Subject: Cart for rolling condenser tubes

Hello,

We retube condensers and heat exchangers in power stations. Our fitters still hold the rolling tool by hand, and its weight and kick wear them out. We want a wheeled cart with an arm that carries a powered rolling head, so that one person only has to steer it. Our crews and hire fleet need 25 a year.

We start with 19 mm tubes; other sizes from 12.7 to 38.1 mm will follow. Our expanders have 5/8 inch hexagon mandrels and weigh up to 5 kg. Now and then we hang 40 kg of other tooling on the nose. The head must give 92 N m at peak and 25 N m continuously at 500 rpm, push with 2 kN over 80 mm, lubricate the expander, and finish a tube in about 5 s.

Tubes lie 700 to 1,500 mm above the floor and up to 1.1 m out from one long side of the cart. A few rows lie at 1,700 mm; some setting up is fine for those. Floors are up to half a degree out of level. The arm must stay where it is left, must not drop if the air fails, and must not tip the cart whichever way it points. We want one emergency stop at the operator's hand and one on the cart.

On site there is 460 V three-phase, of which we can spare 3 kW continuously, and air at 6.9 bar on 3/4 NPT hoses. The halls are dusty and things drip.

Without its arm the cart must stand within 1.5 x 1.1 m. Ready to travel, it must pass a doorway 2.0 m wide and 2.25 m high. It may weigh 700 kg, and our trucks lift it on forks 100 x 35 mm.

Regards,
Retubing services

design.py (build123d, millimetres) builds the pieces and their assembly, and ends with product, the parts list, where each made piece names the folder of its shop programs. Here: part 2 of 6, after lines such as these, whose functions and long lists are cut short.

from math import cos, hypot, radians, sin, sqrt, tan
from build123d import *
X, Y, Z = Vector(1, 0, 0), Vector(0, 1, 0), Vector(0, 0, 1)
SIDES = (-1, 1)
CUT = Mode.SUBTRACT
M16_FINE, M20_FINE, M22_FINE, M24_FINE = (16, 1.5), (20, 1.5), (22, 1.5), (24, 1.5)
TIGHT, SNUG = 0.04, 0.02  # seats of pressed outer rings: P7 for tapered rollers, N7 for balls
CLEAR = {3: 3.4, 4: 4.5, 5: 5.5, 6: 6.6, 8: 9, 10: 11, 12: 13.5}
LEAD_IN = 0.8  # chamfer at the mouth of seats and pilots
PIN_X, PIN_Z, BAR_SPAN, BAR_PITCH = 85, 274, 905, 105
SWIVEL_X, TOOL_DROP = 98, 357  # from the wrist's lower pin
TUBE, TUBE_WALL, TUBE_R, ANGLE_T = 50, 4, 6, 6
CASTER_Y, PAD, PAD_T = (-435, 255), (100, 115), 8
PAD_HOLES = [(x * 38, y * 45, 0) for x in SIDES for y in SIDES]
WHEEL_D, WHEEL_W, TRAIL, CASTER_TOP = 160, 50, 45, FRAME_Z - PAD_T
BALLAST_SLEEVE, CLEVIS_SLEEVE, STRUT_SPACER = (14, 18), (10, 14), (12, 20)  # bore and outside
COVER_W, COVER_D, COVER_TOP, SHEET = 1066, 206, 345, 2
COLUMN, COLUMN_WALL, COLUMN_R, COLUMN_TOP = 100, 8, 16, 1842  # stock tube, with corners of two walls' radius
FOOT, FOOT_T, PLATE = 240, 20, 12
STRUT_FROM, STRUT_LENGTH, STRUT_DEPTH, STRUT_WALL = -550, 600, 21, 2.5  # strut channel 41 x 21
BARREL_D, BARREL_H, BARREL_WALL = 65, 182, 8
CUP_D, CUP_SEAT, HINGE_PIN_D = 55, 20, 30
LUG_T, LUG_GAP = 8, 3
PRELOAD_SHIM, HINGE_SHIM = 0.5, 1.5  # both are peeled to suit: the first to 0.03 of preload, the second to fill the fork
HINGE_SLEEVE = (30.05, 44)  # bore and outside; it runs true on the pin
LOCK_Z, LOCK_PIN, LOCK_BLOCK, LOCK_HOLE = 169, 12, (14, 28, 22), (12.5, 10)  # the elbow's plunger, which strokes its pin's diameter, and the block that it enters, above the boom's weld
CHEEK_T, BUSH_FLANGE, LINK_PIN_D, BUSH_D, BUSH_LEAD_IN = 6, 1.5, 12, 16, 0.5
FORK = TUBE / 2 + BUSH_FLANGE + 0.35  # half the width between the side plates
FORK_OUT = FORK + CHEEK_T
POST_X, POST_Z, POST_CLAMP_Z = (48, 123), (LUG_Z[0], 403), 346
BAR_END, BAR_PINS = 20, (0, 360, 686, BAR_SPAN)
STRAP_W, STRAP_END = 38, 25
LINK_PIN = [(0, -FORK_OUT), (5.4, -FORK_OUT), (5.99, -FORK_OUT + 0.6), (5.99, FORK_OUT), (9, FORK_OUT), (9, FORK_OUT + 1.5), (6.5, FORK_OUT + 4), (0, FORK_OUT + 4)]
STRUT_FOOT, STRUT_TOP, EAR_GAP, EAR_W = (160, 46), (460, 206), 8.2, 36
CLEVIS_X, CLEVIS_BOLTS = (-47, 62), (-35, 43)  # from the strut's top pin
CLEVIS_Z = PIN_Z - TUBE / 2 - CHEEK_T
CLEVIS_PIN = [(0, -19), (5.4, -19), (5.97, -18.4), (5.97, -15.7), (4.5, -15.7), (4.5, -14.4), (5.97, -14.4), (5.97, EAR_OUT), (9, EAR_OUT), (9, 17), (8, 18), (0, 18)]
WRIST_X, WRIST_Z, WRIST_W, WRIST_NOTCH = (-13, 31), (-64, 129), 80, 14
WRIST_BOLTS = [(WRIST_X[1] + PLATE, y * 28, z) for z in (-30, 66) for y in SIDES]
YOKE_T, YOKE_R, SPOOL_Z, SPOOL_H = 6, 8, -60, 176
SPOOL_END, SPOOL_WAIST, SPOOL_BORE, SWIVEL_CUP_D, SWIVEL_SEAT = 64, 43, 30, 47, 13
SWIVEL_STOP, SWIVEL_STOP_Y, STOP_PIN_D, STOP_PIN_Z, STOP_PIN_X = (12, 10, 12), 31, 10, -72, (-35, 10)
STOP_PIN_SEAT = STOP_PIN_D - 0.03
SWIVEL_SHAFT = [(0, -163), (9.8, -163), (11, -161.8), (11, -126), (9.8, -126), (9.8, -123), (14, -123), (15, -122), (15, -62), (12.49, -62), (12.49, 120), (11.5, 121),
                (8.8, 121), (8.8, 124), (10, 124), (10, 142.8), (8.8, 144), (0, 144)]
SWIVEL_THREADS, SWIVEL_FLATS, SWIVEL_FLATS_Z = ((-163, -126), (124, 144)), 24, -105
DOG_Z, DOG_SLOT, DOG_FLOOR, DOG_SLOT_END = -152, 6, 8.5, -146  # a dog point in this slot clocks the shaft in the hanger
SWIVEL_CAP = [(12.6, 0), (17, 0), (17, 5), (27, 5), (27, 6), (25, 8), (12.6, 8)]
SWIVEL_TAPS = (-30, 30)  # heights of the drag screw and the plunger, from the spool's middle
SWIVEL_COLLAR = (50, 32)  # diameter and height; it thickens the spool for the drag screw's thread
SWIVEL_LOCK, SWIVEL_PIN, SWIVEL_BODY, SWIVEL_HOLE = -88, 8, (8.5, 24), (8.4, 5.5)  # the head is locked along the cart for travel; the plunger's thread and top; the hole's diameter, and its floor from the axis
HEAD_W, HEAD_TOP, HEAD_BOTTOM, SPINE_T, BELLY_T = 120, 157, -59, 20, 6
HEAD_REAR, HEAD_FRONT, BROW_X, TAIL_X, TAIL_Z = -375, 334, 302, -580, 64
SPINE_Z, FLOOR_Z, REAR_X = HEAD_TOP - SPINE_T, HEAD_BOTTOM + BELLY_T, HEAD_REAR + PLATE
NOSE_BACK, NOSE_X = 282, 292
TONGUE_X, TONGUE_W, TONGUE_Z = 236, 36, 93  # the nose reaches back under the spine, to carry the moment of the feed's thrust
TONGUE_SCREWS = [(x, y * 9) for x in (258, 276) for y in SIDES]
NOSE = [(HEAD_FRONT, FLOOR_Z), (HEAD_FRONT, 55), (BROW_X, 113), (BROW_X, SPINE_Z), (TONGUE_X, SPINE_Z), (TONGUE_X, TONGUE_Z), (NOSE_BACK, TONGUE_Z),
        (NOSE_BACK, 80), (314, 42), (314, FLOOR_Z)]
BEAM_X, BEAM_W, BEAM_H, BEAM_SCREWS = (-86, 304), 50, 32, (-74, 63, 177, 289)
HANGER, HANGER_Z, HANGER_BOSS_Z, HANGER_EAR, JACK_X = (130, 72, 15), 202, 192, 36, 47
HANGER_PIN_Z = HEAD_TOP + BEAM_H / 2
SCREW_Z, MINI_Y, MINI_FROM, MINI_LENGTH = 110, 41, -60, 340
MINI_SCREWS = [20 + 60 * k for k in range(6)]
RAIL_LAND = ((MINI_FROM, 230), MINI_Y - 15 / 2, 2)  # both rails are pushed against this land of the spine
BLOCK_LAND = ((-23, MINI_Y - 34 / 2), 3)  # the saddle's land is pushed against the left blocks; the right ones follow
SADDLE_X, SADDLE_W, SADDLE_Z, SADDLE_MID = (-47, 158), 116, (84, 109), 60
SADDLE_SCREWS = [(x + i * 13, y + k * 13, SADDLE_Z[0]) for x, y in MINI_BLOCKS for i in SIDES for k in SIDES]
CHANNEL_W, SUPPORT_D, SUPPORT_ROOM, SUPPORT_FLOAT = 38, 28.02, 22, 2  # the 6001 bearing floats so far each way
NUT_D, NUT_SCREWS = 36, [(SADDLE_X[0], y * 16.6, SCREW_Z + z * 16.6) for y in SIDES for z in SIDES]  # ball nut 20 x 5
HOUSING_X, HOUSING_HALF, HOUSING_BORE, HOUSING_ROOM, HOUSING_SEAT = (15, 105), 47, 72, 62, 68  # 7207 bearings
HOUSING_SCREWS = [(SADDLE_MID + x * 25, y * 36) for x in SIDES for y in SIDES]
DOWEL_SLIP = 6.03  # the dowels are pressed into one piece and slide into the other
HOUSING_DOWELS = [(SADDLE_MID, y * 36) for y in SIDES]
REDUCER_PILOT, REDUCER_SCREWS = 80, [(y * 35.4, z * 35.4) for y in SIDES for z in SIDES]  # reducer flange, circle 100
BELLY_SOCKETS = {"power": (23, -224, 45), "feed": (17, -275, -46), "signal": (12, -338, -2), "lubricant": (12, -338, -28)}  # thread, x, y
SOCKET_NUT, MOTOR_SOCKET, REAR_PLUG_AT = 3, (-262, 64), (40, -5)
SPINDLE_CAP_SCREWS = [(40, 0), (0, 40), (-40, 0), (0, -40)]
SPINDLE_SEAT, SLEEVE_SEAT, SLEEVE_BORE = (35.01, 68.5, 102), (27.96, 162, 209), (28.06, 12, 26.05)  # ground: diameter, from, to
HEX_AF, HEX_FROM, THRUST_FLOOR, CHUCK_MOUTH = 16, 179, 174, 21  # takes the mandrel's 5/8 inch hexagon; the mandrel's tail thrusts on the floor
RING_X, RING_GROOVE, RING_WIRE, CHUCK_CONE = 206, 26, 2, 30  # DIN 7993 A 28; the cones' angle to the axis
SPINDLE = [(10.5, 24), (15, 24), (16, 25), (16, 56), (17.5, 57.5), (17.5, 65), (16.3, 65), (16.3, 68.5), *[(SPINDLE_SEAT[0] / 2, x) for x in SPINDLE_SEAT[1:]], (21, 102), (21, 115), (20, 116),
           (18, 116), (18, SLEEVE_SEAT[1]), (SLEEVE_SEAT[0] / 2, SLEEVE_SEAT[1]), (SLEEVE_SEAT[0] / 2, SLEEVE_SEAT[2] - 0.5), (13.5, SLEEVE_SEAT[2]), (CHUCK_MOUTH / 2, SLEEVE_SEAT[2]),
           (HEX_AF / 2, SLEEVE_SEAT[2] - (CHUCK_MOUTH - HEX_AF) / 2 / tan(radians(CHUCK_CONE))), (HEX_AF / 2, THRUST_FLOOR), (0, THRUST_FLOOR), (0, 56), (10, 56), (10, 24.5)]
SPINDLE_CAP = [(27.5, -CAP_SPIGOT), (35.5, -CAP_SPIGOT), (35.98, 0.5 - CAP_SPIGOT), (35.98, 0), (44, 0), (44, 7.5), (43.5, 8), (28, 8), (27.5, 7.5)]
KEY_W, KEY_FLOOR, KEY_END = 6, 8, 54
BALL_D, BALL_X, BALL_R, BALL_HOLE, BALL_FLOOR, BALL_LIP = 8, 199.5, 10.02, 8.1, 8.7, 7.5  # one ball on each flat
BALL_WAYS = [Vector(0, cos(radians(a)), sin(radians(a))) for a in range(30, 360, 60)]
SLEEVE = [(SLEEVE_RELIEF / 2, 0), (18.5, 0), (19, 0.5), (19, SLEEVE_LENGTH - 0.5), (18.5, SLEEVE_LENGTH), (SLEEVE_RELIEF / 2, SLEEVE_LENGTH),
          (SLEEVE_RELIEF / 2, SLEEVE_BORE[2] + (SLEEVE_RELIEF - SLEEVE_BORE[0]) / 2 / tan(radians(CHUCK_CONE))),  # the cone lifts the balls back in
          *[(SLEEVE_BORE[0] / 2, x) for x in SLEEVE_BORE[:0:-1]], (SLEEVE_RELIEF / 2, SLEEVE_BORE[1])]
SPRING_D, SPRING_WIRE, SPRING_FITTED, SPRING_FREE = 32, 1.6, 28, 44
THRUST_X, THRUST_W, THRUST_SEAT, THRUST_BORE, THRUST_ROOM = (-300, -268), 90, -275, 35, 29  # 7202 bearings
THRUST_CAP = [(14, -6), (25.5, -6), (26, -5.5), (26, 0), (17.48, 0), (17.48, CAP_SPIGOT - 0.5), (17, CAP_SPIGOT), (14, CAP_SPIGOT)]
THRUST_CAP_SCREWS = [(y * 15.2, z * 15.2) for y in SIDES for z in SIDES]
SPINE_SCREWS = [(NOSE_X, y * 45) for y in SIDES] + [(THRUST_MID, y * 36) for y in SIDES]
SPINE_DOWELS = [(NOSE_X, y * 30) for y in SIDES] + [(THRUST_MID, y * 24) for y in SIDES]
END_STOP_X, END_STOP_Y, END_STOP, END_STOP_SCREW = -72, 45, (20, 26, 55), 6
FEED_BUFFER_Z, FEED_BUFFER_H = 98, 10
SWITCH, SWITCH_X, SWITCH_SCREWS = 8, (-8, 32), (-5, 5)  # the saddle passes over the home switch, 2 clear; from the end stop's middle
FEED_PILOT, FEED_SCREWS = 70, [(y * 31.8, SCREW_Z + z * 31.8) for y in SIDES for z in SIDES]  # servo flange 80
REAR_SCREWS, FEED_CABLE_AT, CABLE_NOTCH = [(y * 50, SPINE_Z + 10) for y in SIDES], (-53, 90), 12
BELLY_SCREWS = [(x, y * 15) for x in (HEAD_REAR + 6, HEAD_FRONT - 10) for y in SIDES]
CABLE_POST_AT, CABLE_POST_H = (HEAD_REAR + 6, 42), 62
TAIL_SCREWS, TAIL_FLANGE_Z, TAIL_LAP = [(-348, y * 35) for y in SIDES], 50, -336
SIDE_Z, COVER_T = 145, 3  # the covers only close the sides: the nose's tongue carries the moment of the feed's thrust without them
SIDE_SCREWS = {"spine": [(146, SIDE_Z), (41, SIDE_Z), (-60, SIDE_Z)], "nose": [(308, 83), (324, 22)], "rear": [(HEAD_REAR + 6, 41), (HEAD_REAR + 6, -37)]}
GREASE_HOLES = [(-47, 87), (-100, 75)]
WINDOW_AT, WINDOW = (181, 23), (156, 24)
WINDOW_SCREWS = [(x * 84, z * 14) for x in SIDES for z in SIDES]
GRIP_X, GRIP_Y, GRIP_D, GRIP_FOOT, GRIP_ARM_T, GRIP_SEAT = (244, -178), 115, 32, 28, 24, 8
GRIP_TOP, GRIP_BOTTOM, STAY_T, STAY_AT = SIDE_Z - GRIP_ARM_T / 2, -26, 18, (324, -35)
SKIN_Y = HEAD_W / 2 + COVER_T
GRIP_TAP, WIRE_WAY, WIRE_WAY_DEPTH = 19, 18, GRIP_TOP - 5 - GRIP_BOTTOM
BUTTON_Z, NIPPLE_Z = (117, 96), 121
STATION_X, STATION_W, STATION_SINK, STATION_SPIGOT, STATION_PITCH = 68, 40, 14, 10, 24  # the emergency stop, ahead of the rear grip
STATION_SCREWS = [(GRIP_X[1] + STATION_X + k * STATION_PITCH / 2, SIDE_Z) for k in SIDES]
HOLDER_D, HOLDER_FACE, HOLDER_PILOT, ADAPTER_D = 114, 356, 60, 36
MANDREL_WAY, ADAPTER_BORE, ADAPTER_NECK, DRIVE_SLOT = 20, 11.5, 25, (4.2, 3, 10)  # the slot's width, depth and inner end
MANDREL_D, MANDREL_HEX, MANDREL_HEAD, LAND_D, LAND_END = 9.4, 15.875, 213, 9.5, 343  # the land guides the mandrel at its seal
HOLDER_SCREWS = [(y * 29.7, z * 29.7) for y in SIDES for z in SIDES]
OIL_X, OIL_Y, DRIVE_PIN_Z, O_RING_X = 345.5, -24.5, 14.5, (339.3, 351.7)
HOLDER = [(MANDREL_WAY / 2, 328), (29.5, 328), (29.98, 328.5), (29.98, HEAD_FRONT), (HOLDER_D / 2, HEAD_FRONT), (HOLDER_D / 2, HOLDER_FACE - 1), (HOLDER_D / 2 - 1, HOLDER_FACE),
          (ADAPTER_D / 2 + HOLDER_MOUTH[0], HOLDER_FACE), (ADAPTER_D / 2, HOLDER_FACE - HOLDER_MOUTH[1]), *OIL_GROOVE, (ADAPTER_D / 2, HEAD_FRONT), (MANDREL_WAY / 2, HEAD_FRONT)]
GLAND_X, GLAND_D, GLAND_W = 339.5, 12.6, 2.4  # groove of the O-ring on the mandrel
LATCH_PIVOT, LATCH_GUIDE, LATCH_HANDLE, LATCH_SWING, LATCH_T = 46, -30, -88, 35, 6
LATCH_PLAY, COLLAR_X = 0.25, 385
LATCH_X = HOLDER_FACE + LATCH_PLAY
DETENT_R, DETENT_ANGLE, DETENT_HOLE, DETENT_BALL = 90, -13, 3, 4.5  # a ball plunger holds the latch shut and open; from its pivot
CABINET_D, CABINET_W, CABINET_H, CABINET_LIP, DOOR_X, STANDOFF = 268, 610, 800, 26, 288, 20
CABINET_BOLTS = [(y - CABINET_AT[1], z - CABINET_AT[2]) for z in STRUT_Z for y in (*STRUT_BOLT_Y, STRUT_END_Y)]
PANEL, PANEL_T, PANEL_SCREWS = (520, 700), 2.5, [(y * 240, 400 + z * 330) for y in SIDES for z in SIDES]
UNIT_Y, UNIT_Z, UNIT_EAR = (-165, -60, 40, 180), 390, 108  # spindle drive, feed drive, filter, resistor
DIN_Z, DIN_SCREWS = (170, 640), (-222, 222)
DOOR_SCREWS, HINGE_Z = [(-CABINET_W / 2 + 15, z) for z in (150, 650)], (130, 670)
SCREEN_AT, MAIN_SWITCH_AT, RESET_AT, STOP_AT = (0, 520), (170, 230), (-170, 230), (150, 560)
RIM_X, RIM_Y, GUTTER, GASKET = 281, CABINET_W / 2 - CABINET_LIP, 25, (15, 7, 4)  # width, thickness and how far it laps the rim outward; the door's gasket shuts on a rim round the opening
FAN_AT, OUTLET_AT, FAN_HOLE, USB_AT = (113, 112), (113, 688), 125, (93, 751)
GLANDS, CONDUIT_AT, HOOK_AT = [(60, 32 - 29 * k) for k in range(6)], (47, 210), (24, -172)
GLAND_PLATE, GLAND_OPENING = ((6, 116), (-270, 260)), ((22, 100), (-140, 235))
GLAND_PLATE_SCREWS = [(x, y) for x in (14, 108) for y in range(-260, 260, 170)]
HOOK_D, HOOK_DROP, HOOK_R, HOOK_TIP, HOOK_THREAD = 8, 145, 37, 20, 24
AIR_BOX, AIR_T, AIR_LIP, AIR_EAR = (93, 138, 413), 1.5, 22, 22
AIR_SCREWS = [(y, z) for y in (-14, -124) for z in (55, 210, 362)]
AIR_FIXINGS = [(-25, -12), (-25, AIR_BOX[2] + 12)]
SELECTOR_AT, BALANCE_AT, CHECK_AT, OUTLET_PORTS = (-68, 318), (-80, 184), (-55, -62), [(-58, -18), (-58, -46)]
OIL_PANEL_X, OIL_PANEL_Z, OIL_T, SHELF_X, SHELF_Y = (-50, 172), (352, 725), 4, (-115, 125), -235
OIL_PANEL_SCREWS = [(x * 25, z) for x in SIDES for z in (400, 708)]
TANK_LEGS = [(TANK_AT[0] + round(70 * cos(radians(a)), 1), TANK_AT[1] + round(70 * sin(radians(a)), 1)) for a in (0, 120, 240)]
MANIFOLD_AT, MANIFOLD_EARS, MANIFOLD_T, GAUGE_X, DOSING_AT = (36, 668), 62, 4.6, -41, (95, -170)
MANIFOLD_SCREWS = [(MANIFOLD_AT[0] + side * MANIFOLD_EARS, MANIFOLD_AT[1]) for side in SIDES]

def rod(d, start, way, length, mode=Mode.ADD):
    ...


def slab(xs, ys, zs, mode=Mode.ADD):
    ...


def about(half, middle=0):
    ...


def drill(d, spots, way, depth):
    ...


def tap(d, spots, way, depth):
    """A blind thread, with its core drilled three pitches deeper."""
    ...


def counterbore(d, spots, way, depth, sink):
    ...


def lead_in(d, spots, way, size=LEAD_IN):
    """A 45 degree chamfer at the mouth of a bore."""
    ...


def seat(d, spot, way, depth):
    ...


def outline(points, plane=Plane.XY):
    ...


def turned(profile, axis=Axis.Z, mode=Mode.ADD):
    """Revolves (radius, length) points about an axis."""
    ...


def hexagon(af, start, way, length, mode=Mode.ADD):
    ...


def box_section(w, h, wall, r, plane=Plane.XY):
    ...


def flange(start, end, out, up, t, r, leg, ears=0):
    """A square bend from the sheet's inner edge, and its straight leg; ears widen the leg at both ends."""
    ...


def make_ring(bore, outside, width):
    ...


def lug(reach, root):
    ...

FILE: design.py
def make_hinge_spacer():
    bore, r, h = HINGE_PIN_D / 2 + 0.1, 20, 2 * LUG_GAP
    with BuildPart() as spacer:
        turned([(bore + LEAD_IN, 0), (r - LEAD_IN, 0), (r, LEAD_IN), (r, h), (bore + LEAD_IN, h), (bore, h - LEAD_IN), (bore, LEAD_IN)])
    return spacer.part


def make_hinge_sleeve():  # with its shim it sets the bearings' preload, so the nut clamps the inner rings solid
    bore, r = (d / 2 for d in HINGE_SLEEVE)
    half = [(bore, CUP_SEAT + LEAD_IN), (bore + LEAD_IN, CUP_SEAT), (19, CUP_SEAT), (19, CUP_SEAT + 3), (r, CUP_SEAT + 6)]
    with BuildPart() as sleeve:
        turned(half + [(r, BARREL_H - PRELOAD_SHIM - z) for r, z in reversed(half)])
    return sleeve.part


# Parallelogram
def make_post_side():
    with BuildPart() as side:
        with BuildSketch(Plane.XZ) as plate:
            Polygon((POST_X[0], POST_Z[0]), (POST_X[1], POST_Z[0]), (POST_X[1], POST_Z[1]), (POST_X[0], POST_Z[1]), align=None)
            fillet(plate.vertices().group_by(Axis.X)[-1], 5)
        extrude(amount=CHEEK_T / 2, both=True)
        drill(LINK_PIN_D, [(PIN_X, -CHEEK_T / 2, PIN_Z + k * BAR_PITCH) for k in (0, 1)], Y, CHEEK_T)
        drill(6, [(PIN_X, -CHEEK_T / 2, POST_CLAMP_Z)], Y, CHEEK_T)
    return side.part


def make_post_web():
    with BuildPart() as web:
        slab((POST_X[0], POST_X[0] + LUG_T), about(FORK), POST_Z)
        drill(M20_FINE[0], [(POST_X[0], 0, LOCK_Z)], X, LUG_T)  # for the elbow's plunger
    return web.part


def make_elbow_lug():
    return lug(POST_X[0], BARREL_D / 2)


def ear(reach):
    with BuildPart() as piece:
        with BuildSketch(Plane.XZ):
            Circle(EAR_W / 2)
            Rectangle(reach, EAR_W, align=(Align.MAX, Align.CENTER))
        extrude(amount=CHEEK_T / 2, both=True)
        drill(LINK_PIN_D, [(0, -CHEEK_T / 2, 0)], Y, CHEEK_T)
    return piece.part


def make_post_ear():
    return ear(STRUT_FOOT[0] - POST_X[0] - LUG_T)


def make_clevis_ear():
    return ear(CLEVIS_Z - STRUT_TOP[1])


def make_clevis_plate():
    with BuildPart() as plate:
        with BuildSketch():
            with Locations((sum(CLEVIS_X) / 2, 0)):
                RectangleRounded(CLEVIS_X[1] - CLEVIS_X[0], TUBE - 4, 4)
        extrude(amount=CHEEK_T)
        drill(CLEAR[8], [(x, 0, 0) for x in CLEVIS_BOLTS], Z, CHEEK_T)
    return plate.part


def bar(bolts):
    with BuildPart() as tube:
        extrude(box_section(TUBE, TUBE, TUBE_WALL, TUBE_R, Plane.YZ.offset(-BAR_END)), BAR_SPAN + 2 * BAR_END)
        drill(BUSH_D, [(x, -TUBE / 2, 0) for x in BAR_PINS], Y, TUBE)
        for side in SIDES:
            lead_in(BUSH_D, [(x, side * TUBE / 2, 0) for x in BAR_PINS], Y * -side, BUSH_LEAD_IN)
        for x in bolts:
            drill(CLEVIS_SLEEVE[1], [(STRUT_TOP[0] - PIN_X + x, 0, -TUBE / 2)], Z, TUBE)
    return tube.part


def make_upper_bar():
    return bar(())


def make_lower_bar():
    return bar(CLEVIS_BOLTS)


def make_clevis_sleeve():
    return make_ring(*CLEVIS_SLEEVE, TUBE)


def make_strap():
    with BuildPart() as strap:
        with BuildSketch(Plane.XZ):
            with Locations((0, BAR_PITCH / 2)):
                RectangleRounded(STRAP_W, BAR_PITCH + 2 * STRAP_END, 4)
        extrude(amount=CHEEK_T / 2, both=True)
        drill(LINK_PIN_D, [(0, -CHEEK_T / 2, z) for z in (0, BAR_PITCH)], Y, CHEEK_T)
        drill(6, [(0, -CHEEK_T / 2, POST_CLAMP_Z - PIN_Z)], Y, CHEEK_T)
    return strap.part


def make_link_pin():
    with BuildPart() as pin:
        turned(LINK_PIN)
        tap(6, [(0, 0, -FORK_OUT)], Z, 12)
    return pin.part


def make_clevis_pin():
    with BuildPart() as pin:
        turned(CLEVIS_PIN)
    return pin.part


# Wrist
def make_wrist_side():
    (x0, x1), (z0, z1), e = WRIST_X, WRIST_Z, STRAP_END
    with BuildPart() as side:
        with BuildSketch(Plane.XZ) as plate:
            Polygon((x1, z0), (x1, z1), (x0, z1), (x0, BAR_PITCH - e), (WRIST_NOTCH, BAR_PITCH - e), (WRIST_NOTCH, e), (x0, e), (x0, -e), (WRIST_NOTCH, -e), (WRIST_NOTCH, z0), align=None)
            fillet(plate.vertices().filter_by(lambda v: v.X < x1 - 1), 4)
        extrude(amount=CHEEK_T / 2, both=True)
        drill(LINK_PIN_D, [(0, -CHEEK_T / 2, z) for z in (0, BAR_PITCH)], Y, CHEEK_T)
    return side.part


def make_wrist_web():
    with BuildPart() as web:
        with BuildSketch(Plane.YZ.offset(WRIST_X[1])):
            with Locations((0, sum(WRIST_Z) / 2)):
                RectangleRounded(WRIST_W, WRIST_Z[1] - WRIST_Z[0], 3)
        extrude(amount=PLATE)
        drill(8, WRIST_BOLTS, -X, PLATE)
    return web.part


def make_swivel_yoke():
    back, half = WRIST_X[1] + PLATE + YOKE_T, WRIST_W / 2
    with BuildPart() as yoke:
        slab((back - YOKE_T, back), about(half), (SPOOL_Z + YOKE_R, SPOOL_Z + SPOOL_H - YOKE_R))
        for z, way in ((SPOOL_Z, -Z), (SPOOL_Z + SPOOL_H, Z)):
            flange((back, -half, z - way.Z * YOKE_R), (back, half, z - way.Z * YOKE_R), way, X, YOKE_T, YOKE_R, SWIVEL_X - back - YOKE_R)
            rod(WRIST_W, (SWIVEL_X, 0, z), way, YOKE_T)
            drill(SWIVEL_CUP_D + 1, [(SWIVEL_X, 0, z)], way, YOKE_T)
        drill(CLEAR[8], WRIST_BOLTS, X, YOKE_T)
    return yoke.part


def make_swivel_stop():
    length, width, height = SWIVEL_STOP
    with BuildPart() as stop:
        slab((0, length), about(width / 2), (-height, 0))
    return stop.part


def make_swivel_spool():
    end, waist, cup, bore, h = SPOOL_END / 2, SPOOL_WAIST / 2, (SWIVEL_CUP_D - TIGHT) / 2, SPOOL_BORE / 2, SPOOL_H / 2
    half = [(bore, h - SWIVEL_SEAT - 2), (20.5, h - SWIVEL_SEAT - 2), (20.5, h - SWIVEL_SEAT), (cup, h - SWIVEL_SEAT), (cup, h - LEAD_IN), (cup + LEAD_IN, h), (end, h), (end, h - 5), (waist, h - 26)]
    with BuildPart() as spool:
        turned(half + [(r, -z) for r, z in reversed(half)])
        collar, (low, high) = SWIVEL_COLLAR[0] / 2, about(SWIVEL_COLLAR[1] / 2, SWIVEL_TAPS[0])
        turned([(waist - 1, low), (collar, low), (collar, high), (waist - 1, high)])
        for d, z in zip((M20_FINE[0], M16_FINE[0]), SWIVEL_TAPS):
            drill(d, [(0, 0, z)], X, end)  # for the drag screw and the plunger
    return spool.part


def make_swivel_shaft():
    with BuildPart() as shaft:
        turned(SWIVEL_SHAFT)
        for side in SIDES:
            slab((side * SWIVEL_FLATS / 2, side * 16), about(16), about(10, SWIVEL_FLATS_Z), CUT)  # spanner flats
        drill(STOP_PIN_SEAT, [(STOP_PIN_X[1], 0, STOP_PIN_Z)], -X, 30)
        way = X.rotate(Axis.Z, -SWIVEL_LOCK)
        drill(SWIVEL_HOLE[0], [way * SWIVEL_HOLE[1] + Z * (SPOOL_Z + SPOOL_H / 2 + SWIVEL_TAPS[1])], way, 10)  # takes the plunger's pin
        with BuildSketch(Plane.XZ.offset(DOG_FLOOR)):
            with Locations((0, SWIVEL_THREADS[0][0])):
                SlotOverall(2 * (DOG_SLOT_END - SWIVEL_THREADS[0][0]), DOG_SLOT, rotation=90)
        extrude(amount=5, mode=CUT)
    return shaft.part


def make_swivel_cap():
    with BuildPart() as cap:
        turned(SWIVEL_CAP)
    return cap.part


def make_hanger():
    length, width, t = HANGER
    with BuildPart() as hanger:
        with BuildSketch(Plane.XY.offset(HANGER_Z)):
            RectangleRounded(length, width, 5)
        extrude(amount=t)
        for side in SIDES:
            slab(about(HANGER_EAR / 2), (side * (BEAM_W / 2 + 0.1), side * width / 2), (HEAD_TOP + 2, HANGER_Z))
        slab(about(HANGER_EAR / 2), about(width / 2), (HANGER_BOSS_Z, HANGER_Z))
        drill(M22_FINE[0], [(0, 0, HANGER_BOSS_Z)], Z, HANGER_Z + t - HANGER_BOSS_Z)
        drill(8, [(0, -width / 2, TOOL_DROP + DOG_Z)], Y, width / 2)
        drill(8, [(side * JACK_X, 0, HANGER_Z) for side in SIDES], Z, t)
        drill(12.2, [(0, -width / 2, HANGER_PIN_Z)], Y, width)
    return hanger.part


# Head frame
def side_spots(points, side):
    return [(x, side * HEAD_W / 2, z) for x, z in points]


GRIP_SCREWS = [(x + k * GRIP_FOOT, SIDE_Z) for x in GRIP_X for k in SIDES]
END_STOP_SCREWS = [(END_STOP_X, y * END_STOP_Y + k * END_STOP_SCREW) for y in SIDES for k in SIDES]


def make_hanger_beam():
    with BuildPart() as beam:
        slab(BEAM_X, about(BEAM_W / 2), (0, BEAM_H))
        drill(CLEAR[8], [(x, 0, 0) for x in BEAM_SCREWS], Z, BEAM_H)
        drill(12.2, [(0, -BEAM_W / 2, BEAM_H / 2)], Y, BEAM_W)
    return beam.part


def make_spine():
    with BuildPart() as spine:
        slab((REAR_X, BROW_X), about(HEAD_W / 2), (SPINE_Z, HEAD_TOP))
        slab(RAIL_LAND[0], about(RAIL_LAND[1]), (SPINE_Z - RAIL_LAND[2], SPINE_Z))
        tap(4, [(MINI_FROM + x, side * MINI_Y, SPINE_Z) for x in MINI_SCREWS for side in SIDES], Z, 11)
        drill(8, [(x, 0, HEAD_TOP) for x in BEAM_SCREWS], -Z, SPINE_T + RAIL_LAND[2])
        counterbore(8, [(x, y, HEAD_TOP) for x, y in SPINE_SCREWS + TONGUE_SCREWS], -Z, SPINE_T, 9)
        counterbore(5, [(x, y, HEAD_TOP) for x, y in END_STOP_SCREWS], -Z, SPINE_T, 9)
        drill(DOWEL_SLIP, [(x, y, HEAD_TOP) for x, y in SPINE_DOWELS], -Z, SPINE_T)
        tap(4, [(x, y, HEAD_TOP) for x, y in TAIL_SCREWS], -Z, 9)
        tap(6, [(REAR_X, y, z) for y, z in REAR_SCREWS], X, 15)
        for side in SIDES:
            tap(4, side_spots(SIDE_SCREWS["spine"], side), Y * -side, 9)
            tap(6, side_spots(GRIP_SCREWS + STATION_SCREWS, side), Y * -side, 12)
    return spine.part


def make_nose():
    with BuildPart() as nose:
        with BuildSketch(Plane.XZ) as profile:
            Polygon(*NOSE, align=None)
            fillet(profile.vertices().filter_by(lambda v: (v.X, v.Y) in (NOSE[2], NOSE[6], NOSE[8])), 11)
        extrude(amount=HEAD_W / 2, both=True)
        for side in SIDES:
            slab((TONGUE_X, NOSE_BACK), (side * TONGUE_W / 2, side * HEAD_W / 2), (0, SPINE_Z), CUT)
        seat(HOLDER_PILOT, (HEAD_FRONT, 0, 0), -X, 22)
        drill(8, [(HEAD_FRONT, y, z) for y, z in HOLDER_SCREWS], -X, 22)
        seat(SUPPORT_D, (TONGUE_X, 0, SCREW_Z), X, 8 + 2 * SUPPORT_FLOAT)
        drill(SUPPORT_ROOM, [(TONGUE_X, 0, SCREW_Z)], X, 14)
        tap(6, [(NOSE_BACK, side * END_STOP_Y, FEED_BUFFER_Z) for side in SIDES], X, 11)
        tap(8, [(x, y, SPINE_Z) for x, y in SPINE_SCREWS[:2] + TONGUE_SCREWS], -Z, 16)
        drill(6, [(x, y, SPINE_Z) for x, y in SPINE_DOWELS[:2]], -Z, 12)
        tap(6, [(x, y, FLOOR_Z) for x, y in BELLY_SCREWS[2:]], Z, 12)
        for side in SIDES:
            tap(6, side_spots([*SIDE_SCREWS["nose"], STAY_AT], side), Y * -side, 12)
    return nose.part


def make_rear_plate():
    with BuildPart() as plate:
        slab((HEAD_REAR, REAR_X), about(HEAD_W / 2), (FLOOR_Z, HEAD_TOP))
        seat(FEED_PILOT, (HEAD_REAR, 0, SCREW_Z), X, PLATE)
        drill(5, [(HEAD_REAR, y, z) for y, z in FEED_SCREWS], X, PLATE)
        drill(CLEAR[6], [(HEAD_REAR, y, z) for y, z in REAR_SCREWS], X, PLATE)
        with BuildSketch(Plane.YZ.offset(HEAD_REAR)):
            with Locations((FEED_CABLE_AT[0] - CABLE_NOTCH, FEED_CABLE_AT[1])):
                SlotOverall(3 * CABLE_NOTCH, CABLE_NOTCH)  # the feed motor's lead is laid in from the side
        extrude(amount=PLATE, mode=CUT)
        drill(4, [(HEAD_REAR, y, TAIL_FLANGE_Z) for x, y in TAIL_SCREWS], X, PLATE)
        drill(M16_FINE[0], [(HEAD_REAR, *REAR_PLUG_AT)], X, PLATE)  # to look at the motor's lead
        tap(6, [(x, y, FLOOR_Z) for x, y in (*BELLY_SCREWS[:2], CABLE_POST_AT)], Z, 12)
        for side in SIDES:
            tap(4, side_spots(SIDE_SCREWS["rear"], side), Y * -side, 9)
    return plate.part


def make_belly_plate():
    with BuildPart() as plate:
        slab((HEAD_REAR, HEAD_FRONT), about(HEAD_W / 2), (0, BELLY_T))
        drill(CLEAR[6], [(x, y, 0) for x, y in (*BELLY_SCREWS, CABLE_POST_AT)], Z, BELLY_T)
        for d, x, y in BELLY_SOCKETS.values():
            drill(d + 0.5, [(x, y, 0)], Z, BELLY_T)
    return plate.part


def make_cable_post():
    with BuildPart() as post:
        turned([(0, -CABLE_POST_H), (8.5, -CABLE_POST_H), (9, -CABLE_POST_H + 0.5), (9, 0), (2.3, 0), (2.3, 2), (3, 2), (3, 15.3), (2.3, 16), (0, 16)])
        tap(6, [(0, 0, -CABLE_POST_H)], Z, 12)
    return post.part


def make_head_cover():
    with BuildPart() as cover:
        with BuildSketch(Plane.XZ) as sheet:
            Polygon((HEAD_FRONT, HEAD_BOTTOM), NOSE[1], NOSE[2], (BROW_X, HEAD_TOP), (TAIL_X, HEAD_TOP), (TAIL_X, TAIL_Z), (HEAD_REAR, TAIL_Z), (HEAD_REAR, HEAD_BOTTOM), align=None)
            fillet(sheet.vertices(), 2)
            with Locations(WINDOW_AT):
                RectangleRounded(*WINDOW, 3, mode=CUT)
                with Locations(*WINDOW_SCREWS):
                    Circle(CLEAR[4] / 2, mode=CUT)
            with Locations(*SIDE_SCREWS["spine"], *SIDE_SCREWS["rear"]):
                Circle(CLEAR[4] / 2, mode=CUT)
            with Locations(*SIDE_SCREWS["nose"], *GRIP_SCREWS, STAY_AT, *STATION_SCREWS):
                Circle(CLEAR[6] / 2, mode=CUT)
            with Locations(*GREASE_HOLES):
                Circle(4, mode=CUT)
        extrude(amount=COVER_T / 2, both=True)
    return cover.part


def make_window():
    with BuildPart() as pane:
        with BuildSketch(Plane.XZ):
            RectangleRounded(WINDOW[0] + 28, WINDOW[1] + 20, 4)
            with Locations(*WINDOW_SCREWS):
                Circle(CLEAR[4] / 2, mode=CUT)
        extrude(amount=1.5, both=True)
    return pane.part


def make_tail_roof():
    t, half = SHEET, HEAD_W / 2
    with BuildPart() as roof:
        slab((TAIL_X + 2 * t, TAIL_LAP), about(half), (HEAD_TOP, HEAD_TOP + t))
        flange((TAIL_X + 2 * t, -half, HEAD_TOP), (TAIL_X + 2 * t, half, HEAD_TOP), -X, -Z, t, t, HEAD_TOP - t - TAIL_Z)
        drill(CLEAR[4], [(x, y, HEAD_TOP) for x, y in TAIL_SCREWS], Z, t)
    return roof.part


def make_tail_floor():
    t, half = SHEET, HEAD_W / 2
    with BuildPart() as floor:
        slab((TAIL_X + t, HEAD_REAR - 2 * t), about(half), (TAIL_Z, TAIL_Z + t))
        flange((HEAD_REAR - 2 * t, -half, TAIL_Z), (HEAD_REAR - 2 * t, half, TAIL_Z), X, -Z, t, t, 20)
        drill(CLEAR[4], [(HEAD_REAR, y, TAIL_FLANGE_Z) for x, y in TAIL_SCREWS], -X, t)
    return floor.part


# Feed and spindle
def make_saddle():
    z0, z1 = SADDLE_Z
    with BuildPart() as saddle:
        slab(SADDLE_X, about(SADDLE_W / 2), SADDLE_Z)
        slab(SADDLE_X, BLOCK_LAND[0], (z1, z1 + BLOCK_LAND[1]))
        slab((SADDLE_X[0], 0), about(23), (z1, SCREW_Z + 23))
        with BuildSketch(Plane.XY.offset(SCREW_Z - CHANNEL_W / 2)):
            with Locations((SADDLE_X[1], 0)):
                RectangleRounded(2 * SADDLE_X[1], CHANNEL_W, 9)  # the screw's channel
        extrude(amount=CHANNEL_W, mode=CUT)
        seat(NUT_D, (SADDLE_X[0], 0, SCREW_Z), X, 58)
        tap(6, NUT_SCREWS, X, 12)
        drill(CLEAR[4], SADDLE_SCREWS, Z, z1 - z0)
        counterbore(8, [(x, y, z1) for x, y in HOUSING_SCREWS], -Z, z1 - z0, 9)
        drill(DOWEL_SLIP, [(x, y, z1) for x, y in HOUSING_DOWELS], -Z, z1 - z0)
    return saddle.part


def make_spindle_housing():
    (x0, x1), top = HOUSING_X, SADDLE_Z[0]
    with BuildPart() as housing:
        slab(HOUSING_X, about(HOUSING_HALF), (-HOUSING_HALF, top))
        seat(HOUSING_BORE, (x1, 0, 0), -X, x1 - HOUSING_SEAT)
        drill(HOUSING_ROOM, [(x1, 0, 0)], -X, x1 - x0)
        seat(REDUCER_PILOT, (x0, 0, 0), X, 4)
        counterbore(6, [(x1, y, z) for y, z in REDUCER_SCREWS], -X, x1 - x0, 30)
        tap(4, [(x1, y, z) for y, z in SPINDLE_CAP_SCREWS], -X, 9)
        tap(8, [(x, y, top) for x, y in HOUSING_SCREWS], -Z, 16)
        drill(6, [(x, y, top) for x, y in HOUSING_DOWELS], -Z, 12)
    return housing.part


def make_spindle():
    end = SLEEVE_SEAT[2]
    with BuildPart() as spindle:
        turned(SPINDLE, Axis.X)
        hexagon(HEX_AF, (end, 0, 0), -X, end - HEX_FROM, CUT)
        with BuildSketch():
            with Locations((RING_X, RING_GROOVE / 2 + RING_WIRE / 2)):
                Rectangle(RING_WIRE, RING_WIRE)
        revolve(axis=Axis.X, mode=CUT)
        for way in BALL_WAYS:  # the drill's point leaves a lip under each ball
            with Locations(Plane(origin=X * BALL_X + way * BALL_FLOOR, z_dir=-way)):
                Cone(BALL_HOLE / 2, 0, BALL_HOLE / 2 / tan(radians(59)), align=(Align.CENTER, Align.CENTER, Align.MIN), mode=CUT)
            drill(BALL_HOLE, [X * BALL_X + way * BALL_FLOOR], way, BALL_D)
            drill(BALL_LIP, [X * BALL_X], way, BALL_FLOOR)
        with BuildSketch(Plane.XY.offset(KEY_FLOOR)):
            with Locations((SPINDLE[0][1], 0)):
                SlotOverall(2 * (KEY_END - SPINDLE[0][1]), KEY_W)  # takes the reducer's key
        extrude(amount=10, mode=CUT)
    return spindle.part


def make_spindle_cap():
    with BuildPart() as cap:
        turned(SPINDLE_CAP, Axis.X)
        drill(CLEAR[4], [(0, y, z) for y, z in SPINDLE_CAP_SCREWS], X, 8)
    return cap.part


def make_chuck_sleeve():
    with BuildPart() as sleeve:
        turned(SLEEVE, Axis.X)
    return sleeve.part


def make_chuck_spring():
    return make_ring(SPRING_D - 2 * SPRING_WIRE, SPRING_D, SPRING_FITTED)


def make_thrust_block():
    x0, x1 = THRUST_X
    with BuildPart() as block:
        slab(THRUST_X, about(THRUST_W / 2), (SADDLE_Z[0], SPINE_Z))
        seat(THRUST_BORE, (x0, 0, SCREW_Z), X, THRUST_SEAT - x0)
        drill(THRUST_ROOM, [(x0, 0, SCREW_Z)], X, x1 - x0)
        tap(4, [(x0, y, SCREW_Z + z) for y, z in THRUST_CAP_SCREWS], X, 11)
        tap(8, [(x, y, SPINE_Z) for x, y in SPINE_SCREWS[2:]], -Z, 16)
        drill(6, [(x, y, SPINE_Z) for x, y in SPINE_DOWELS[2:]], -Z, 12)
    return block.part


def make_thrust_cap():
    with BuildPart() as cap:
        turned(THRUST_CAP, Axis.X)
        drill(CLEAR[4], [(0, y, z) for y, z in THRUST_CAP_SCREWS], -X, 6)
    return cap.part


def make_end_stop():
    length, width, height = END_STOP
    with BuildPart() as stop:
        slab(about(length / 2), about(width / 2), (-height, 0))
        tap(5, [(0, side * END_STOP_SCREW, 0) for side in SIDES], -Z, 10)
        drill(6, [(length / 2, 0, FEED_BUFFER_Z - SPINE_Z)], -X, length)
        tap(3, [(x, 0, -height) for x in SWITCH_SCREWS], Z, 10)
    return stop.part


# Tool holder
def about_pivot(radius, angle):
    """y and z of a place on the latch, from straight below its pivot."""
    return radius * sin(radians(angle)), LATCH_PIVOT - radius * cos(radians(angle))


DETENT_AT = about_pivot(DETENT_R, DETENT_ANGLE)


def make_tool_holder():
    back = HOLDER[0][1]
    with BuildPart() as holder:
        turned(HOLDER, Axis.X)
        counterbore(8, [(HOLDER_FACE, y, z) for y, z in HOLDER_SCREWS], -X, HOLDER_FACE - HEAD_FRONT, 11)
        tap(8, [(HOLDER_FACE, 0, z) for z in (LATCH_PIVOT, LATCH_GUIDE)], -X, 12)
        drill(8, [(HOLDER_FACE, *DETENT_AT)], -X, HOLDER_FACE - HEAD_FRONT)
        drill(4, [(back, 0, DRIVE_PIN_Z)], X, HEAD_FRONT - back)
        drill(4.2, [(back, OIL_Y, 0)], X, OIL_X + 3 - back)  # lubricant passage
        drill(5, [(back, OIL_Y, 0)], X, 7)
        drill(4.2, [(OIL_X, -HOLDER_D / 2, 0)], Y, (HOLDER_D - ADAPTER_D) / 2 + 2)
        drill(5, [(OIL_X, -HOLDER_D / 2, 0)], Y, 8)
    return holder.part


def make_cage_adapter():
    r, bore, neck, tip = ADAPTER_D / 2 - 0.03, ADAPTER_BORE / 2, LATCH_X + LATCH_T + 0.75, COLLAR_X + 10
    width, depth, inner = DRIVE_SLOT
    with BuildPart() as adapter:
        turned([(LAND_D / 2, HEAD_FRONT), (r - 0.5, HEAD_FRONT), (r, HEAD_FRONT + 0.5), (r, HOLDER_FACE), (ADAPTER_NECK / 2, HOLDER_FACE), (ADAPTER_NECK / 2, neck), (8, neck),
                (8, tip - 0.7), (7.3, tip), (bore, tip), (bore, LAND_END), (LAND_D / 2, LAND_END)], Axis.X)
        with BuildSketch():
            with Locations(*[(x, ADAPTER_D / 2) for x in (*O_RING_X, OIL_X)]):
                Rectangle(2.6, 3.2)  # two O-rings, and the lubricant between them
        revolve(axis=Axis.X, mode=CUT)
        drill(GLAND_D, [(GLAND_X - GLAND_W / 2, 0, 0)], X, GLAND_W)
        drill(3, [(OIL_X, -ADAPTER_D / 2, 0)], Y, ADAPTER_D / 2 - 3)
        with BuildSketch(Plane.YZ.offset(HEAD_FRONT)):
            with Locations((0, inner + 6)):
                RectangleRounded(width, 12, 1.5)  # meets the drive pin
        extrude(amount=depth, mode=CUT)
    return adapter.part


def make_latch():
    with BuildPart() as latch:
        with BuildSketch(Plane.YZ):
            Circle(HOLDER_D / 2)
            Polygon((-26, -50), (-9, LATCH_HANDLE), (9, LATCH_HANDLE), (26, -50), align=None)
            with Locations((0, LATCH_HANDLE)):
                Circle(9)
                Circle(CLEAR[6] / 2, mode=CUT)
            for z, width in ((0, ADAPTER_NECK + 0.5), (LATCH_GUIDE, 10.3)):
                with BuildLine(mode=Mode.PRIVATE) as path:
                    CenterArc((0, LATCH_PIVOT), LATCH_PIVOT - z, -90, LATCH_SWING)
                SlotArc(path.edges()[0], width, mode=CUT)
            with Locations(about_pivot(LATCH_PIVOT, LATCH_SWING)):
                Circle(ADAPTER_D / 2 + 0.7, mode=CUT)  # lets the adapter out
        extrude(amount=LATCH_T)
        drill(10, [(0, 0, LATCH_PIVOT)], X, LATCH_T)
        drill(DETENT_HOLE, [(0, *about_pivot(DETENT_R, DETENT_ANGLE + swing)) for swing in (0, LATCH_SWING)], X, LATCH_T)
    return latch.part


def make_latch_handle():
    with BuildPart() as handle:
        turned([(0, -85), (7, -85), (9, -83), (9, -0.5), (8.5, 0), (0, 0)])
        tap(6, [(0, 0, 0)], -Z, 12)
    return handle.part

# Grips
def make_grip_arm():
    out = GRIP_Y - SKIN_Y
    with BuildPart() as arm:
        with BuildSketch() as plan:
            Rectangle(2 * GRIP_FOOT + 20, 16, align=(Align.CENTER, Align.MIN))
            Rectangle(GRIP_D, out, align=(Align.CENTER, Align.MIN))
            fillet(plan.vertices().filter_by(lambda v: v.Y == 16 and abs(v.X) < GRIP_FOOT), 6.5)
            with Locations((0, out)):
                Circle(GRIP_D / 2)
        extrude(amount=GRIP_ARM_T / 2, both=True)
        drill(20, [(0, out, -GRIP_ARM_T / 2)], Z, GRIP_ARM_T)
        drill(5, [(0, out, 0)], Y, GRIP_D / 2)
        counterbore(6, [(side * GRIP_FOOT, 16, 0) for side in SIDES], -Y, 16, 16 - GRIP_SEAT)
    return arm.part


def make_grip_stay():
    grip = (GRIP_X[0] - STAY_AT[0], GRIP_Y - SKIN_Y)
    with BuildPart() as stay:
        with BuildSketch() as plan:
            Polygon((10, 0), (10, 16), (-20, 16), (grip[0] + 6, grip[1] + 10), (grip[0] - 6, grip[1] - 10), (-36, 0), align=None)
            with Locations(grip):
                Circle(GRIP_D / 2)
            fillet(plan.vertices().filter_by(lambda v: v.Y > 1 and v.X < 0), 6.5)
        extrude(amount=STAY_T / 2, both=True)
        counterbore(8, [(*grip, -STAY_T / 2)], Z, STAY_T, 9)
        counterbore(6, [(0, 16, 0)], -Y, 16, 16 - GRIP_SEAT)
    return stay.part


def grip_profile(d):
    stud = GRIP_TOP + GRIP_ARM_T
    return [(0, GRIP_BOTTOM), (d / 2 - 1, GRIP_BOTTOM), (d / 2, GRIP_BOTTOM + 1), (d / 2, GRIP_TOP), (8.8, GRIP_TOP), (8.8, GRIP_TOP + 3), (10, GRIP_TOP + 3), (10, stud - 1.2), (8.8, stud), (0, stud)]


def make_front_grip():
    with BuildPart() as grip:
        turned(grip_profile(GRIP_D))
        tap(8, [(0, 0, GRIP_BOTTOM)], Z, GRIP_TAP)
    return grip.part


def make_rear_grip():
    d, stud = GRIP_D - 4, GRIP_TOP + GRIP_ARM_T
    with BuildPart() as grip:
        turned(grip_profile(d))
        drill(WIRE_WAY, [(0, 0, GRIP_BOTTOM)], Z, WIRE_WAY_DEPTH)
        drill(10.5, [(0, 0, stud)], -Z, GRIP_ARM_T + 10)
        drill(12, [(0, 0, stud)], -Z, 10)
        drill(12, [(-d / 2, 0, z) for z in BUTTON_Z], X, d / 2)
        drill(STATION_SPIGOT + 0.2, [(d / 2, 0, NIPPLE_Z)], -X, d / 2)
    return grip.part


def make_station_spacer():  # takes the blow on the emergency stop into the spine
    length = GRIP_Y - STATION_W / 2 - SKIN_Y
    with BuildPart() as spacer:
        slab(about(STATION_W / 2), (0, length), about(SPINE_T / 2))
        drill(CLEAR[6], [(k * STATION_PITCH / 2, 0, 0) for k in SIDES], Y, length)
    return spacer.part


# Cabinet
def make_cabinet_shell():
    t, half = SHEET, CABINET_W / 2
    z0, z1 = t, CABINET_H - t
    with BuildPart() as shell:
        slab((0, t), about(half - 2 * t), (z0, z1))
        for side in SIDES:
            flange((t, side * (half - 2 * t), z0), (t, side * (half - 2 * t), z1), Y * side, X, t, t, CABINET_D - 4 * t)
            flange((CABINET_D - 2 * t, side * (half - t), z0), (CABINET_D - 2 * t, side * (half - t), z1), X, Y * -side, t, t, CABINET_LIP - 2 * t)
        for side, (x, z), (px, pz) in zip(SIDES, (FAN_AT, OUTLET_AT), (USB_AT, STOP_AT)):
            slab(about(FAN_HOLE / 2, x), (side * half, side * (half - t)), about(FAN_HOLE / 2, z), CUT)
            drill(22.5, [(px, side * half, pz)], Y * -side, t)
        drill(CLEAR[10], [(0, y, z) for y, z in CABINET_BOLTS], X, t)
    return shell.part


def cabinet_plate(outside, holes, opening=None):
    with BuildPart() as plate:
        with BuildSketch():
            for (xs, ys), mode in ((outside, Mode.ADD), (opening, CUT))[:2 if opening else 1]:
                with Locations((sum(xs) / 2, sum(ys) / 2)):
                    RectangleRounded(xs[1] - xs[0], ys[1] - ys[0], 2 * SHEET, mode=mode)
            for d, spots in holes:
                with Locations(*spots):
                    Circle(d / 2, mode=CUT)
        extrude(amount=SHEET)
    return plate.part


def make_cabinet_roof():
    return cabinet_plate(((0, CABINET_D), about(CABINET_W / 2)), [])


def make_cabinet_floor():
    return cabinet_plate(((0, CABINET_D), about(CABINET_W / 2)), [(5.4, GLAND_PLATE_SCREWS), (CLEAR[8], [HOOK_AT])], GLAND_OPENING)


def make_gland_plate():
    return cabinet_plate(GLAND_PLATE, [(16.5, GLANDS[:5]), (20.5, GLANDS[5:]), (32.5, [CONDUIT_AT]), (CLEAR[8], [HOOK_AT]), (CLEAR[4], GLAND_PLATE_SCREWS)])


def make_cabinet_gutter():  # closes the opening above and below, and leads drips aside
    t = SHEET
    with BuildPart() as gutter:
        slab((CABINET_D - t, CABINET_D), about(RIM_Y), (0, GUTTER - 2 * t))
        flange((CABINET_D, -RIM_Y, GUTTER - 2 * t), (CABINET_D, RIM_Y, GUTTER - 2 * t), Z, X, t, t, RIM_X - CABINET_D - t)
    return gutter.part


def make_cabinet_rim():
    with BuildPart() as rim:
        slab((CABINET_D - SHEET, RIM_X), (0, SHEET), (SHEET + GUTTER, CABINET_H - SHEET - GUTTER))
    return rim.part


def make_cabinet_door():
    t, y, z0, z1 = SHEET, CABINET_W / 2 - 2 * SHEET, 2 * SHEET, CABINET_H - 2 * SHEET
    leg = DOOR_X - CABINET_D - 3 * t
    with BuildPart() as door:
        slab((-t, 0), about(y), (z0, z1))
        for side, z in zip(SIDES, (z0, z1)):
            flange((-t, side * y, z0), (-t, side * y, z1), Y * side, -X, t, t, leg, ears=2 * t)
            flange((-t, -y, z), (-t, y, z), Z * side, -X, t, t, leg)
        slab((-t, 0), about(120, SCREEN_AT[0]), about(90, SCREEN_AT[1]), CUT)
        drill(22.5, [(0, *MAIN_SWITCH_AT), (0, *RESET_AT)], -X, t)
        drill(CLEAR[6], [(0, *spot) for spot in DOOR_SCREWS], -X, t)
    return door.part


UNIT_SCREWS = [(y, UNIT_Z + k * UNIT_EAR) for y in UNIT_Y for k in SIDES] + [(y, z) for z in DIN_Z for y in DIN_SCREWS]


def make_mounting_plate():
    with BuildPart() as plate:
        with BuildSketch(Plane.YZ):
            with Locations((0, CABINET_H / 2)):
                RectangleRounded(*PANEL, 5)
        extrude(amount=PANEL_T)
        drill(CLEAR[6], [(0, *spot) for spot in PANEL_SCREWS], X, PANEL_T)
        drill(5, [(0, *spot) for spot in UNIT_SCREWS], X, PANEL_T)
    return plate.part


def make_strut_spacer():
    return make_ring(*STRUT_SPACER, STRUT_DEPTH - STRUT_WALL)


def make_cord_hook():
    with BuildPart() as hook:
        with BuildLine(Plane.YZ):
            Line((0, HOOK_THREAD / 2), (0, -HOOK_DROP))
            ThreePointArc((0, -HOOK_DROP), (-HOOK_R, -HOOK_DROP - HOOK_R), (-2 * HOOK_R, -HOOK_DROP))
            Line((-2 * HOOK_R, -HOOK_DROP), (-2 * HOOK_R, HOOK_TIP - HOOK_DROP))
        with BuildSketch(Plane.XY.offset(HOOK_THREAD / 2)):
            Circle(HOOK_D / 2)
        sweep()
    return hook.part


# Air and lubricant
def make_air_box():
    (depth, width, height), t = AIR_BOX, AIR_T
    with BuildPart() as box:
        slab((-t, 0), (2 * t - width, -2 * t), (2 * t, height - 2 * t))
        for y, out, ears in ((-2 * t, Y, AIR_EAR), (2 * t - width, -Y, 2 * t)):
            flange((-t, y, 2 * t), (-t, y, height - 2 * t), out, -X, t, t, depth - 4 * t, ears)
            flange((2 * t - depth, y + out.Y * t, 2 * t), (2 * t - depth, y + out.Y * t, height - 2 * t), -X, -out, t, t, AIR_LIP - 2 * t)
        for z, out in ((2 * t, -Z), (height - 2 * t, Z)):
            flange((-t, 2 * t - width, z), (-t, -2 * t, z), out, -X, t, t, depth - 2 * t)
        drill(5.4, [(-depth, y, z) for y, z in AIR_SCREWS], X, t)
        drill(CLEAR[6], [(x, 0, z) for x, z in AIR_FIXINGS], -Y, t)
        drill(16.5, [(*CHECK_AT, 0)], Z, t)
        for d, (x, y) in zip((20.5, 14.5), OUTLET_PORTS):
            drill(d, [(x, y, height)], -Z, t)
    return box.part


def make_air_panel():
    with BuildPart() as panel:
        with BuildSketch(Plane.YZ):
            with Locations((-AIR_BOX[1] / 2, AIR_BOX[2] / 2)):
                RectangleRounded(*AIR_BOX[1:], 3)
            with Locations(*AIR_SCREWS):
                Circle(CLEAR[4] / 2, mode=CUT)
            with Locations(SELECTOR_AT, BALANCE_AT):
                Circle(11.25, mode=CUT)
        extrude(amount=-SHEET)
    return panel.part


def make_lubricant_panel():
    (x0, x1), (z0, z1), t, back = OIL_PANEL_X, OIL_PANEL_Z, OIL_T, -COLUMN / 2
    with BuildPart() as panel:
        slab((x0, x1), (back - t, back), (z0 + 2 * t, z1))
        flange((x0, back - t, z0 + 2 * t), (x1, back - t, z0 + 2 * t), -Z, -Y, t, t, 22)
        with BuildSketch(Plane.XY.offset(z0)) as shelf:
            Polygon((SHELF_X[0], SHELF_Y), (SHELF_X[1], SHELF_Y), (SHELF_X[1], back - 2 * t - 22), (SHELF_X[0], back - 2 * t - 22), align=None)
            fillet(shelf.vertices().filter_by(lambda v: v.X < x0 or v.Y == SHELF_Y), 12)
        extrude(amount=t)
        drill(CLEAR[6], [(x, back, z) for x, z in (*OIL_PANEL_SCREWS, *MANIFOLD_SCREWS)], -Y, t)
        drill(CLEAR[6], [(x, y, z0) for x, y in TANK_LEGS] + [(DOSING_AT[0], DOSING_AT[1] + side * 12, z0) for side in SIDES], Z, t)
    return panel.part


# Standard parts
ORIGIN = (0, 0, 0)
KEY = {3: 2.5, 4: 3, 5: 4, 6: 5, 8: 6, 10: 8, 12: 10}
FLATS = {4: 7, 6: 10, 8: 13, 10: 16, 12: 18}


def cap_screw(d, length):
    with BuildPart() as screw:
        rod(d, ORIGIN, -Z, length)
        rod({3: 5.5, 4: 7, 5: 8.5, 6: 10, 8: 13, 10: 16, 12: 18}[d], ORIGIN, Z, d)
        hexagon(KEY[d], (0, 0, d), -Z, 0.55 * d, CUT)
    return screw.part


def button_screw(d, length):
    r, h = {4: 3.8, 5: 4.75, 6: 5.25, 8: 7}[d], 0.55 * d
    with BuildPart() as screw:
        turned([(0, -length), (d / 2, -length), (d / 2, 0), (r, 0), (r, 0.15 * h), (0.9 * r, 0.4 * h), (0.45 * r, h), (0, h)])
        hexagon(KEY[d] - 1, (0, 0, h), -Z, 0.6 * h, CUT)
    return screw.part


def hex_bolt(d, length):
    with BuildPart() as bolt:
        rod(d, ORIGIN, -Z, length)
        hexagon(FLATS[d], ORIGIN, Z, {6: 4, 8: 5.3, 10: 6.4, 12: 7.5}[d])
    return bolt.part


def nut(d, height, flats=None, insert=0):
    with BuildPart() as piece:
        hexagon(flats or FLATS[d], ORIGIN, Z, height)
        if insert:
            rod(0.88 * (flats or FLATS[d]), (0, 0, height), Z, insert)
        drill(d, [ORIGIN], Z, height + insert)
    return piece.part


def set_screw(d, length):
    with BuildPart() as screw:
        rod(d, ORIGIN, -Z, length)
        hexagon(d / 2, ORIGIN, -Z, 0.4 * d, CUT)
    return screw.part


def make_dog_screw():
    with BuildPart() as screw:
        add(set_screw(8, 21))
        rod(5.5, (0, 0, -21), -Z, 4)
    return screw.part


def revolved(*profile, axis=Axis.Z):
    with BuildPart() as piece:
        turned(profile, axis)
    return piece.part


def stepped(*steps, bore=0, axis=Axis.Z):
    """A round part from (diameter, from, to) steps."""
    side = [point for d, a, b in steps for point in ((d / 2, a), (d / 2, b))]
    return revolved((bore / 2, steps[0][1]), *side, (bore / 2, steps[-1][2]), axis=axis)


def dowel(d, length):
    return revolved((0, 0), (0.4 * d, 0), (d / 2, 0.1 * d), (d / 2, length - 0.1 * d), (0.4 * d, length), (0, length))


def e_clip():
    with BuildPart() as clip:
        add(make_ring(9, 18.5, 1.1))
        slab((0, 10), about(3.8), (0, 1.1), CUT)
    return clip.part


def bearing_inner(bore, outside, width):
    r = (bore + outside) / 4 + 0.5
    return revolved((bore / 2, 0), (r, 0), (r, 0.3 * width), (r + 1.5, width / 2), (r, 0.7 * width), (r, width), (bore / 2, width))


def bearing_outer(bore, outside, width):
    r = (bore + outside) / 4 + 0.53
    return revolved((outside / 2, 0), (r, 0), (r, 0.3 * width), (r + 1.5, width / 2), (r, 0.7 * width), (r, width), (outside / 2, width))


def taper_cone(bore, outside, width, cup):
    r = outside / 2 - 2.43
    return revolved((bore / 2, 0), (r - 4, 0), (r - 4, 2), (r, width - cup), (r - 2.3, width), (bore / 2, width))


def taper_cup(outside, width, cup):
    r = outside / 2 - 2.4
    return revolved((r, width - cup), (outside / 2, width - cup), (outside / 2, width), (r - 2.3, width))


# Bought units of the base and column
def make_wheel():
    r, w = WHEEL_D / 2, WHEEL_W / 2
    return revolved((6.05, -29), (17, -29), (20, -14), (46, -14), (52, -w), (r - 10, -w), (r - 3, -w + 5), (r, -w + 14), (r, w - 14), (r - 3, w - 5), (r - 10, w), (52, w), (46, 14), (20, 14), (17, 29), (6.05, 29))


def caster_plate():
    with BuildSketch() as plate:
        RectangleRounded(*PAD, 8)
    extrude(plate.sketch, -5)
    drill(CLEAR[8], PAD_HOLES, -Z, 5)


def make_rigid_fork():
    axle = WHEEL_D / 2 - CASTER_TOP
    with BuildPart() as fork:
        caster_plate()
        for side in SIDES:
            slab(about(23), (side * 29.3, side * 34), (axle, -5))
            rod(46, (0, side * 29.3, axle), Y * side, 4.7)
            hexagon(19, (0, side * 34, axle), Y * side, 8)
        rod(12, (0, -34, axle), Y, 68)
        drill(12, [(0, -34, -49)], Y, 68)
    return fork.part


def make_swivel_plate():
    with BuildPart() as plate:
        caster_plate()
        turned([(0, -5), (36, -5), (36, -12), (9, -12), (9, -18), (16, -18), (16, -22), (0, -22)])
    return plate.part


def make_swivel_fork():
    axle = WHEEL_D / 2 - CASTER_TOP
    with BuildPart() as fork:
        rod(76, (0, 0, -12.03), -Z, 5.9)
        for side in SIDES:
            plane = Plane.YZ.offset(side * 31.65)
            extrude(outline([(-20, -17), (-20, -40), (TRAIL - 16, axle - 14), (TRAIL + 16, axle - 14), (TRAIL + 22, axle + 20), (20, -17)], plane), 2.35, both=True)
            extrude(outline([(TRAIL, axle + 8), (TRAIL + 14, axle - 4), (128, axle + 28), (128, axle + 40)], plane), 2.35, both=True)  # brake lever
            hexagon(19, (side * 34, TRAIL, axle), X * side, 8)
        slab(about(34), (122, 142), (axle + 35, axle + 40))  # pedal
        rod(12, (-34, TRAIL, axle), X, 68)
        drill(18.1, [ORIGIN], -Z, 20)
    return fork.part
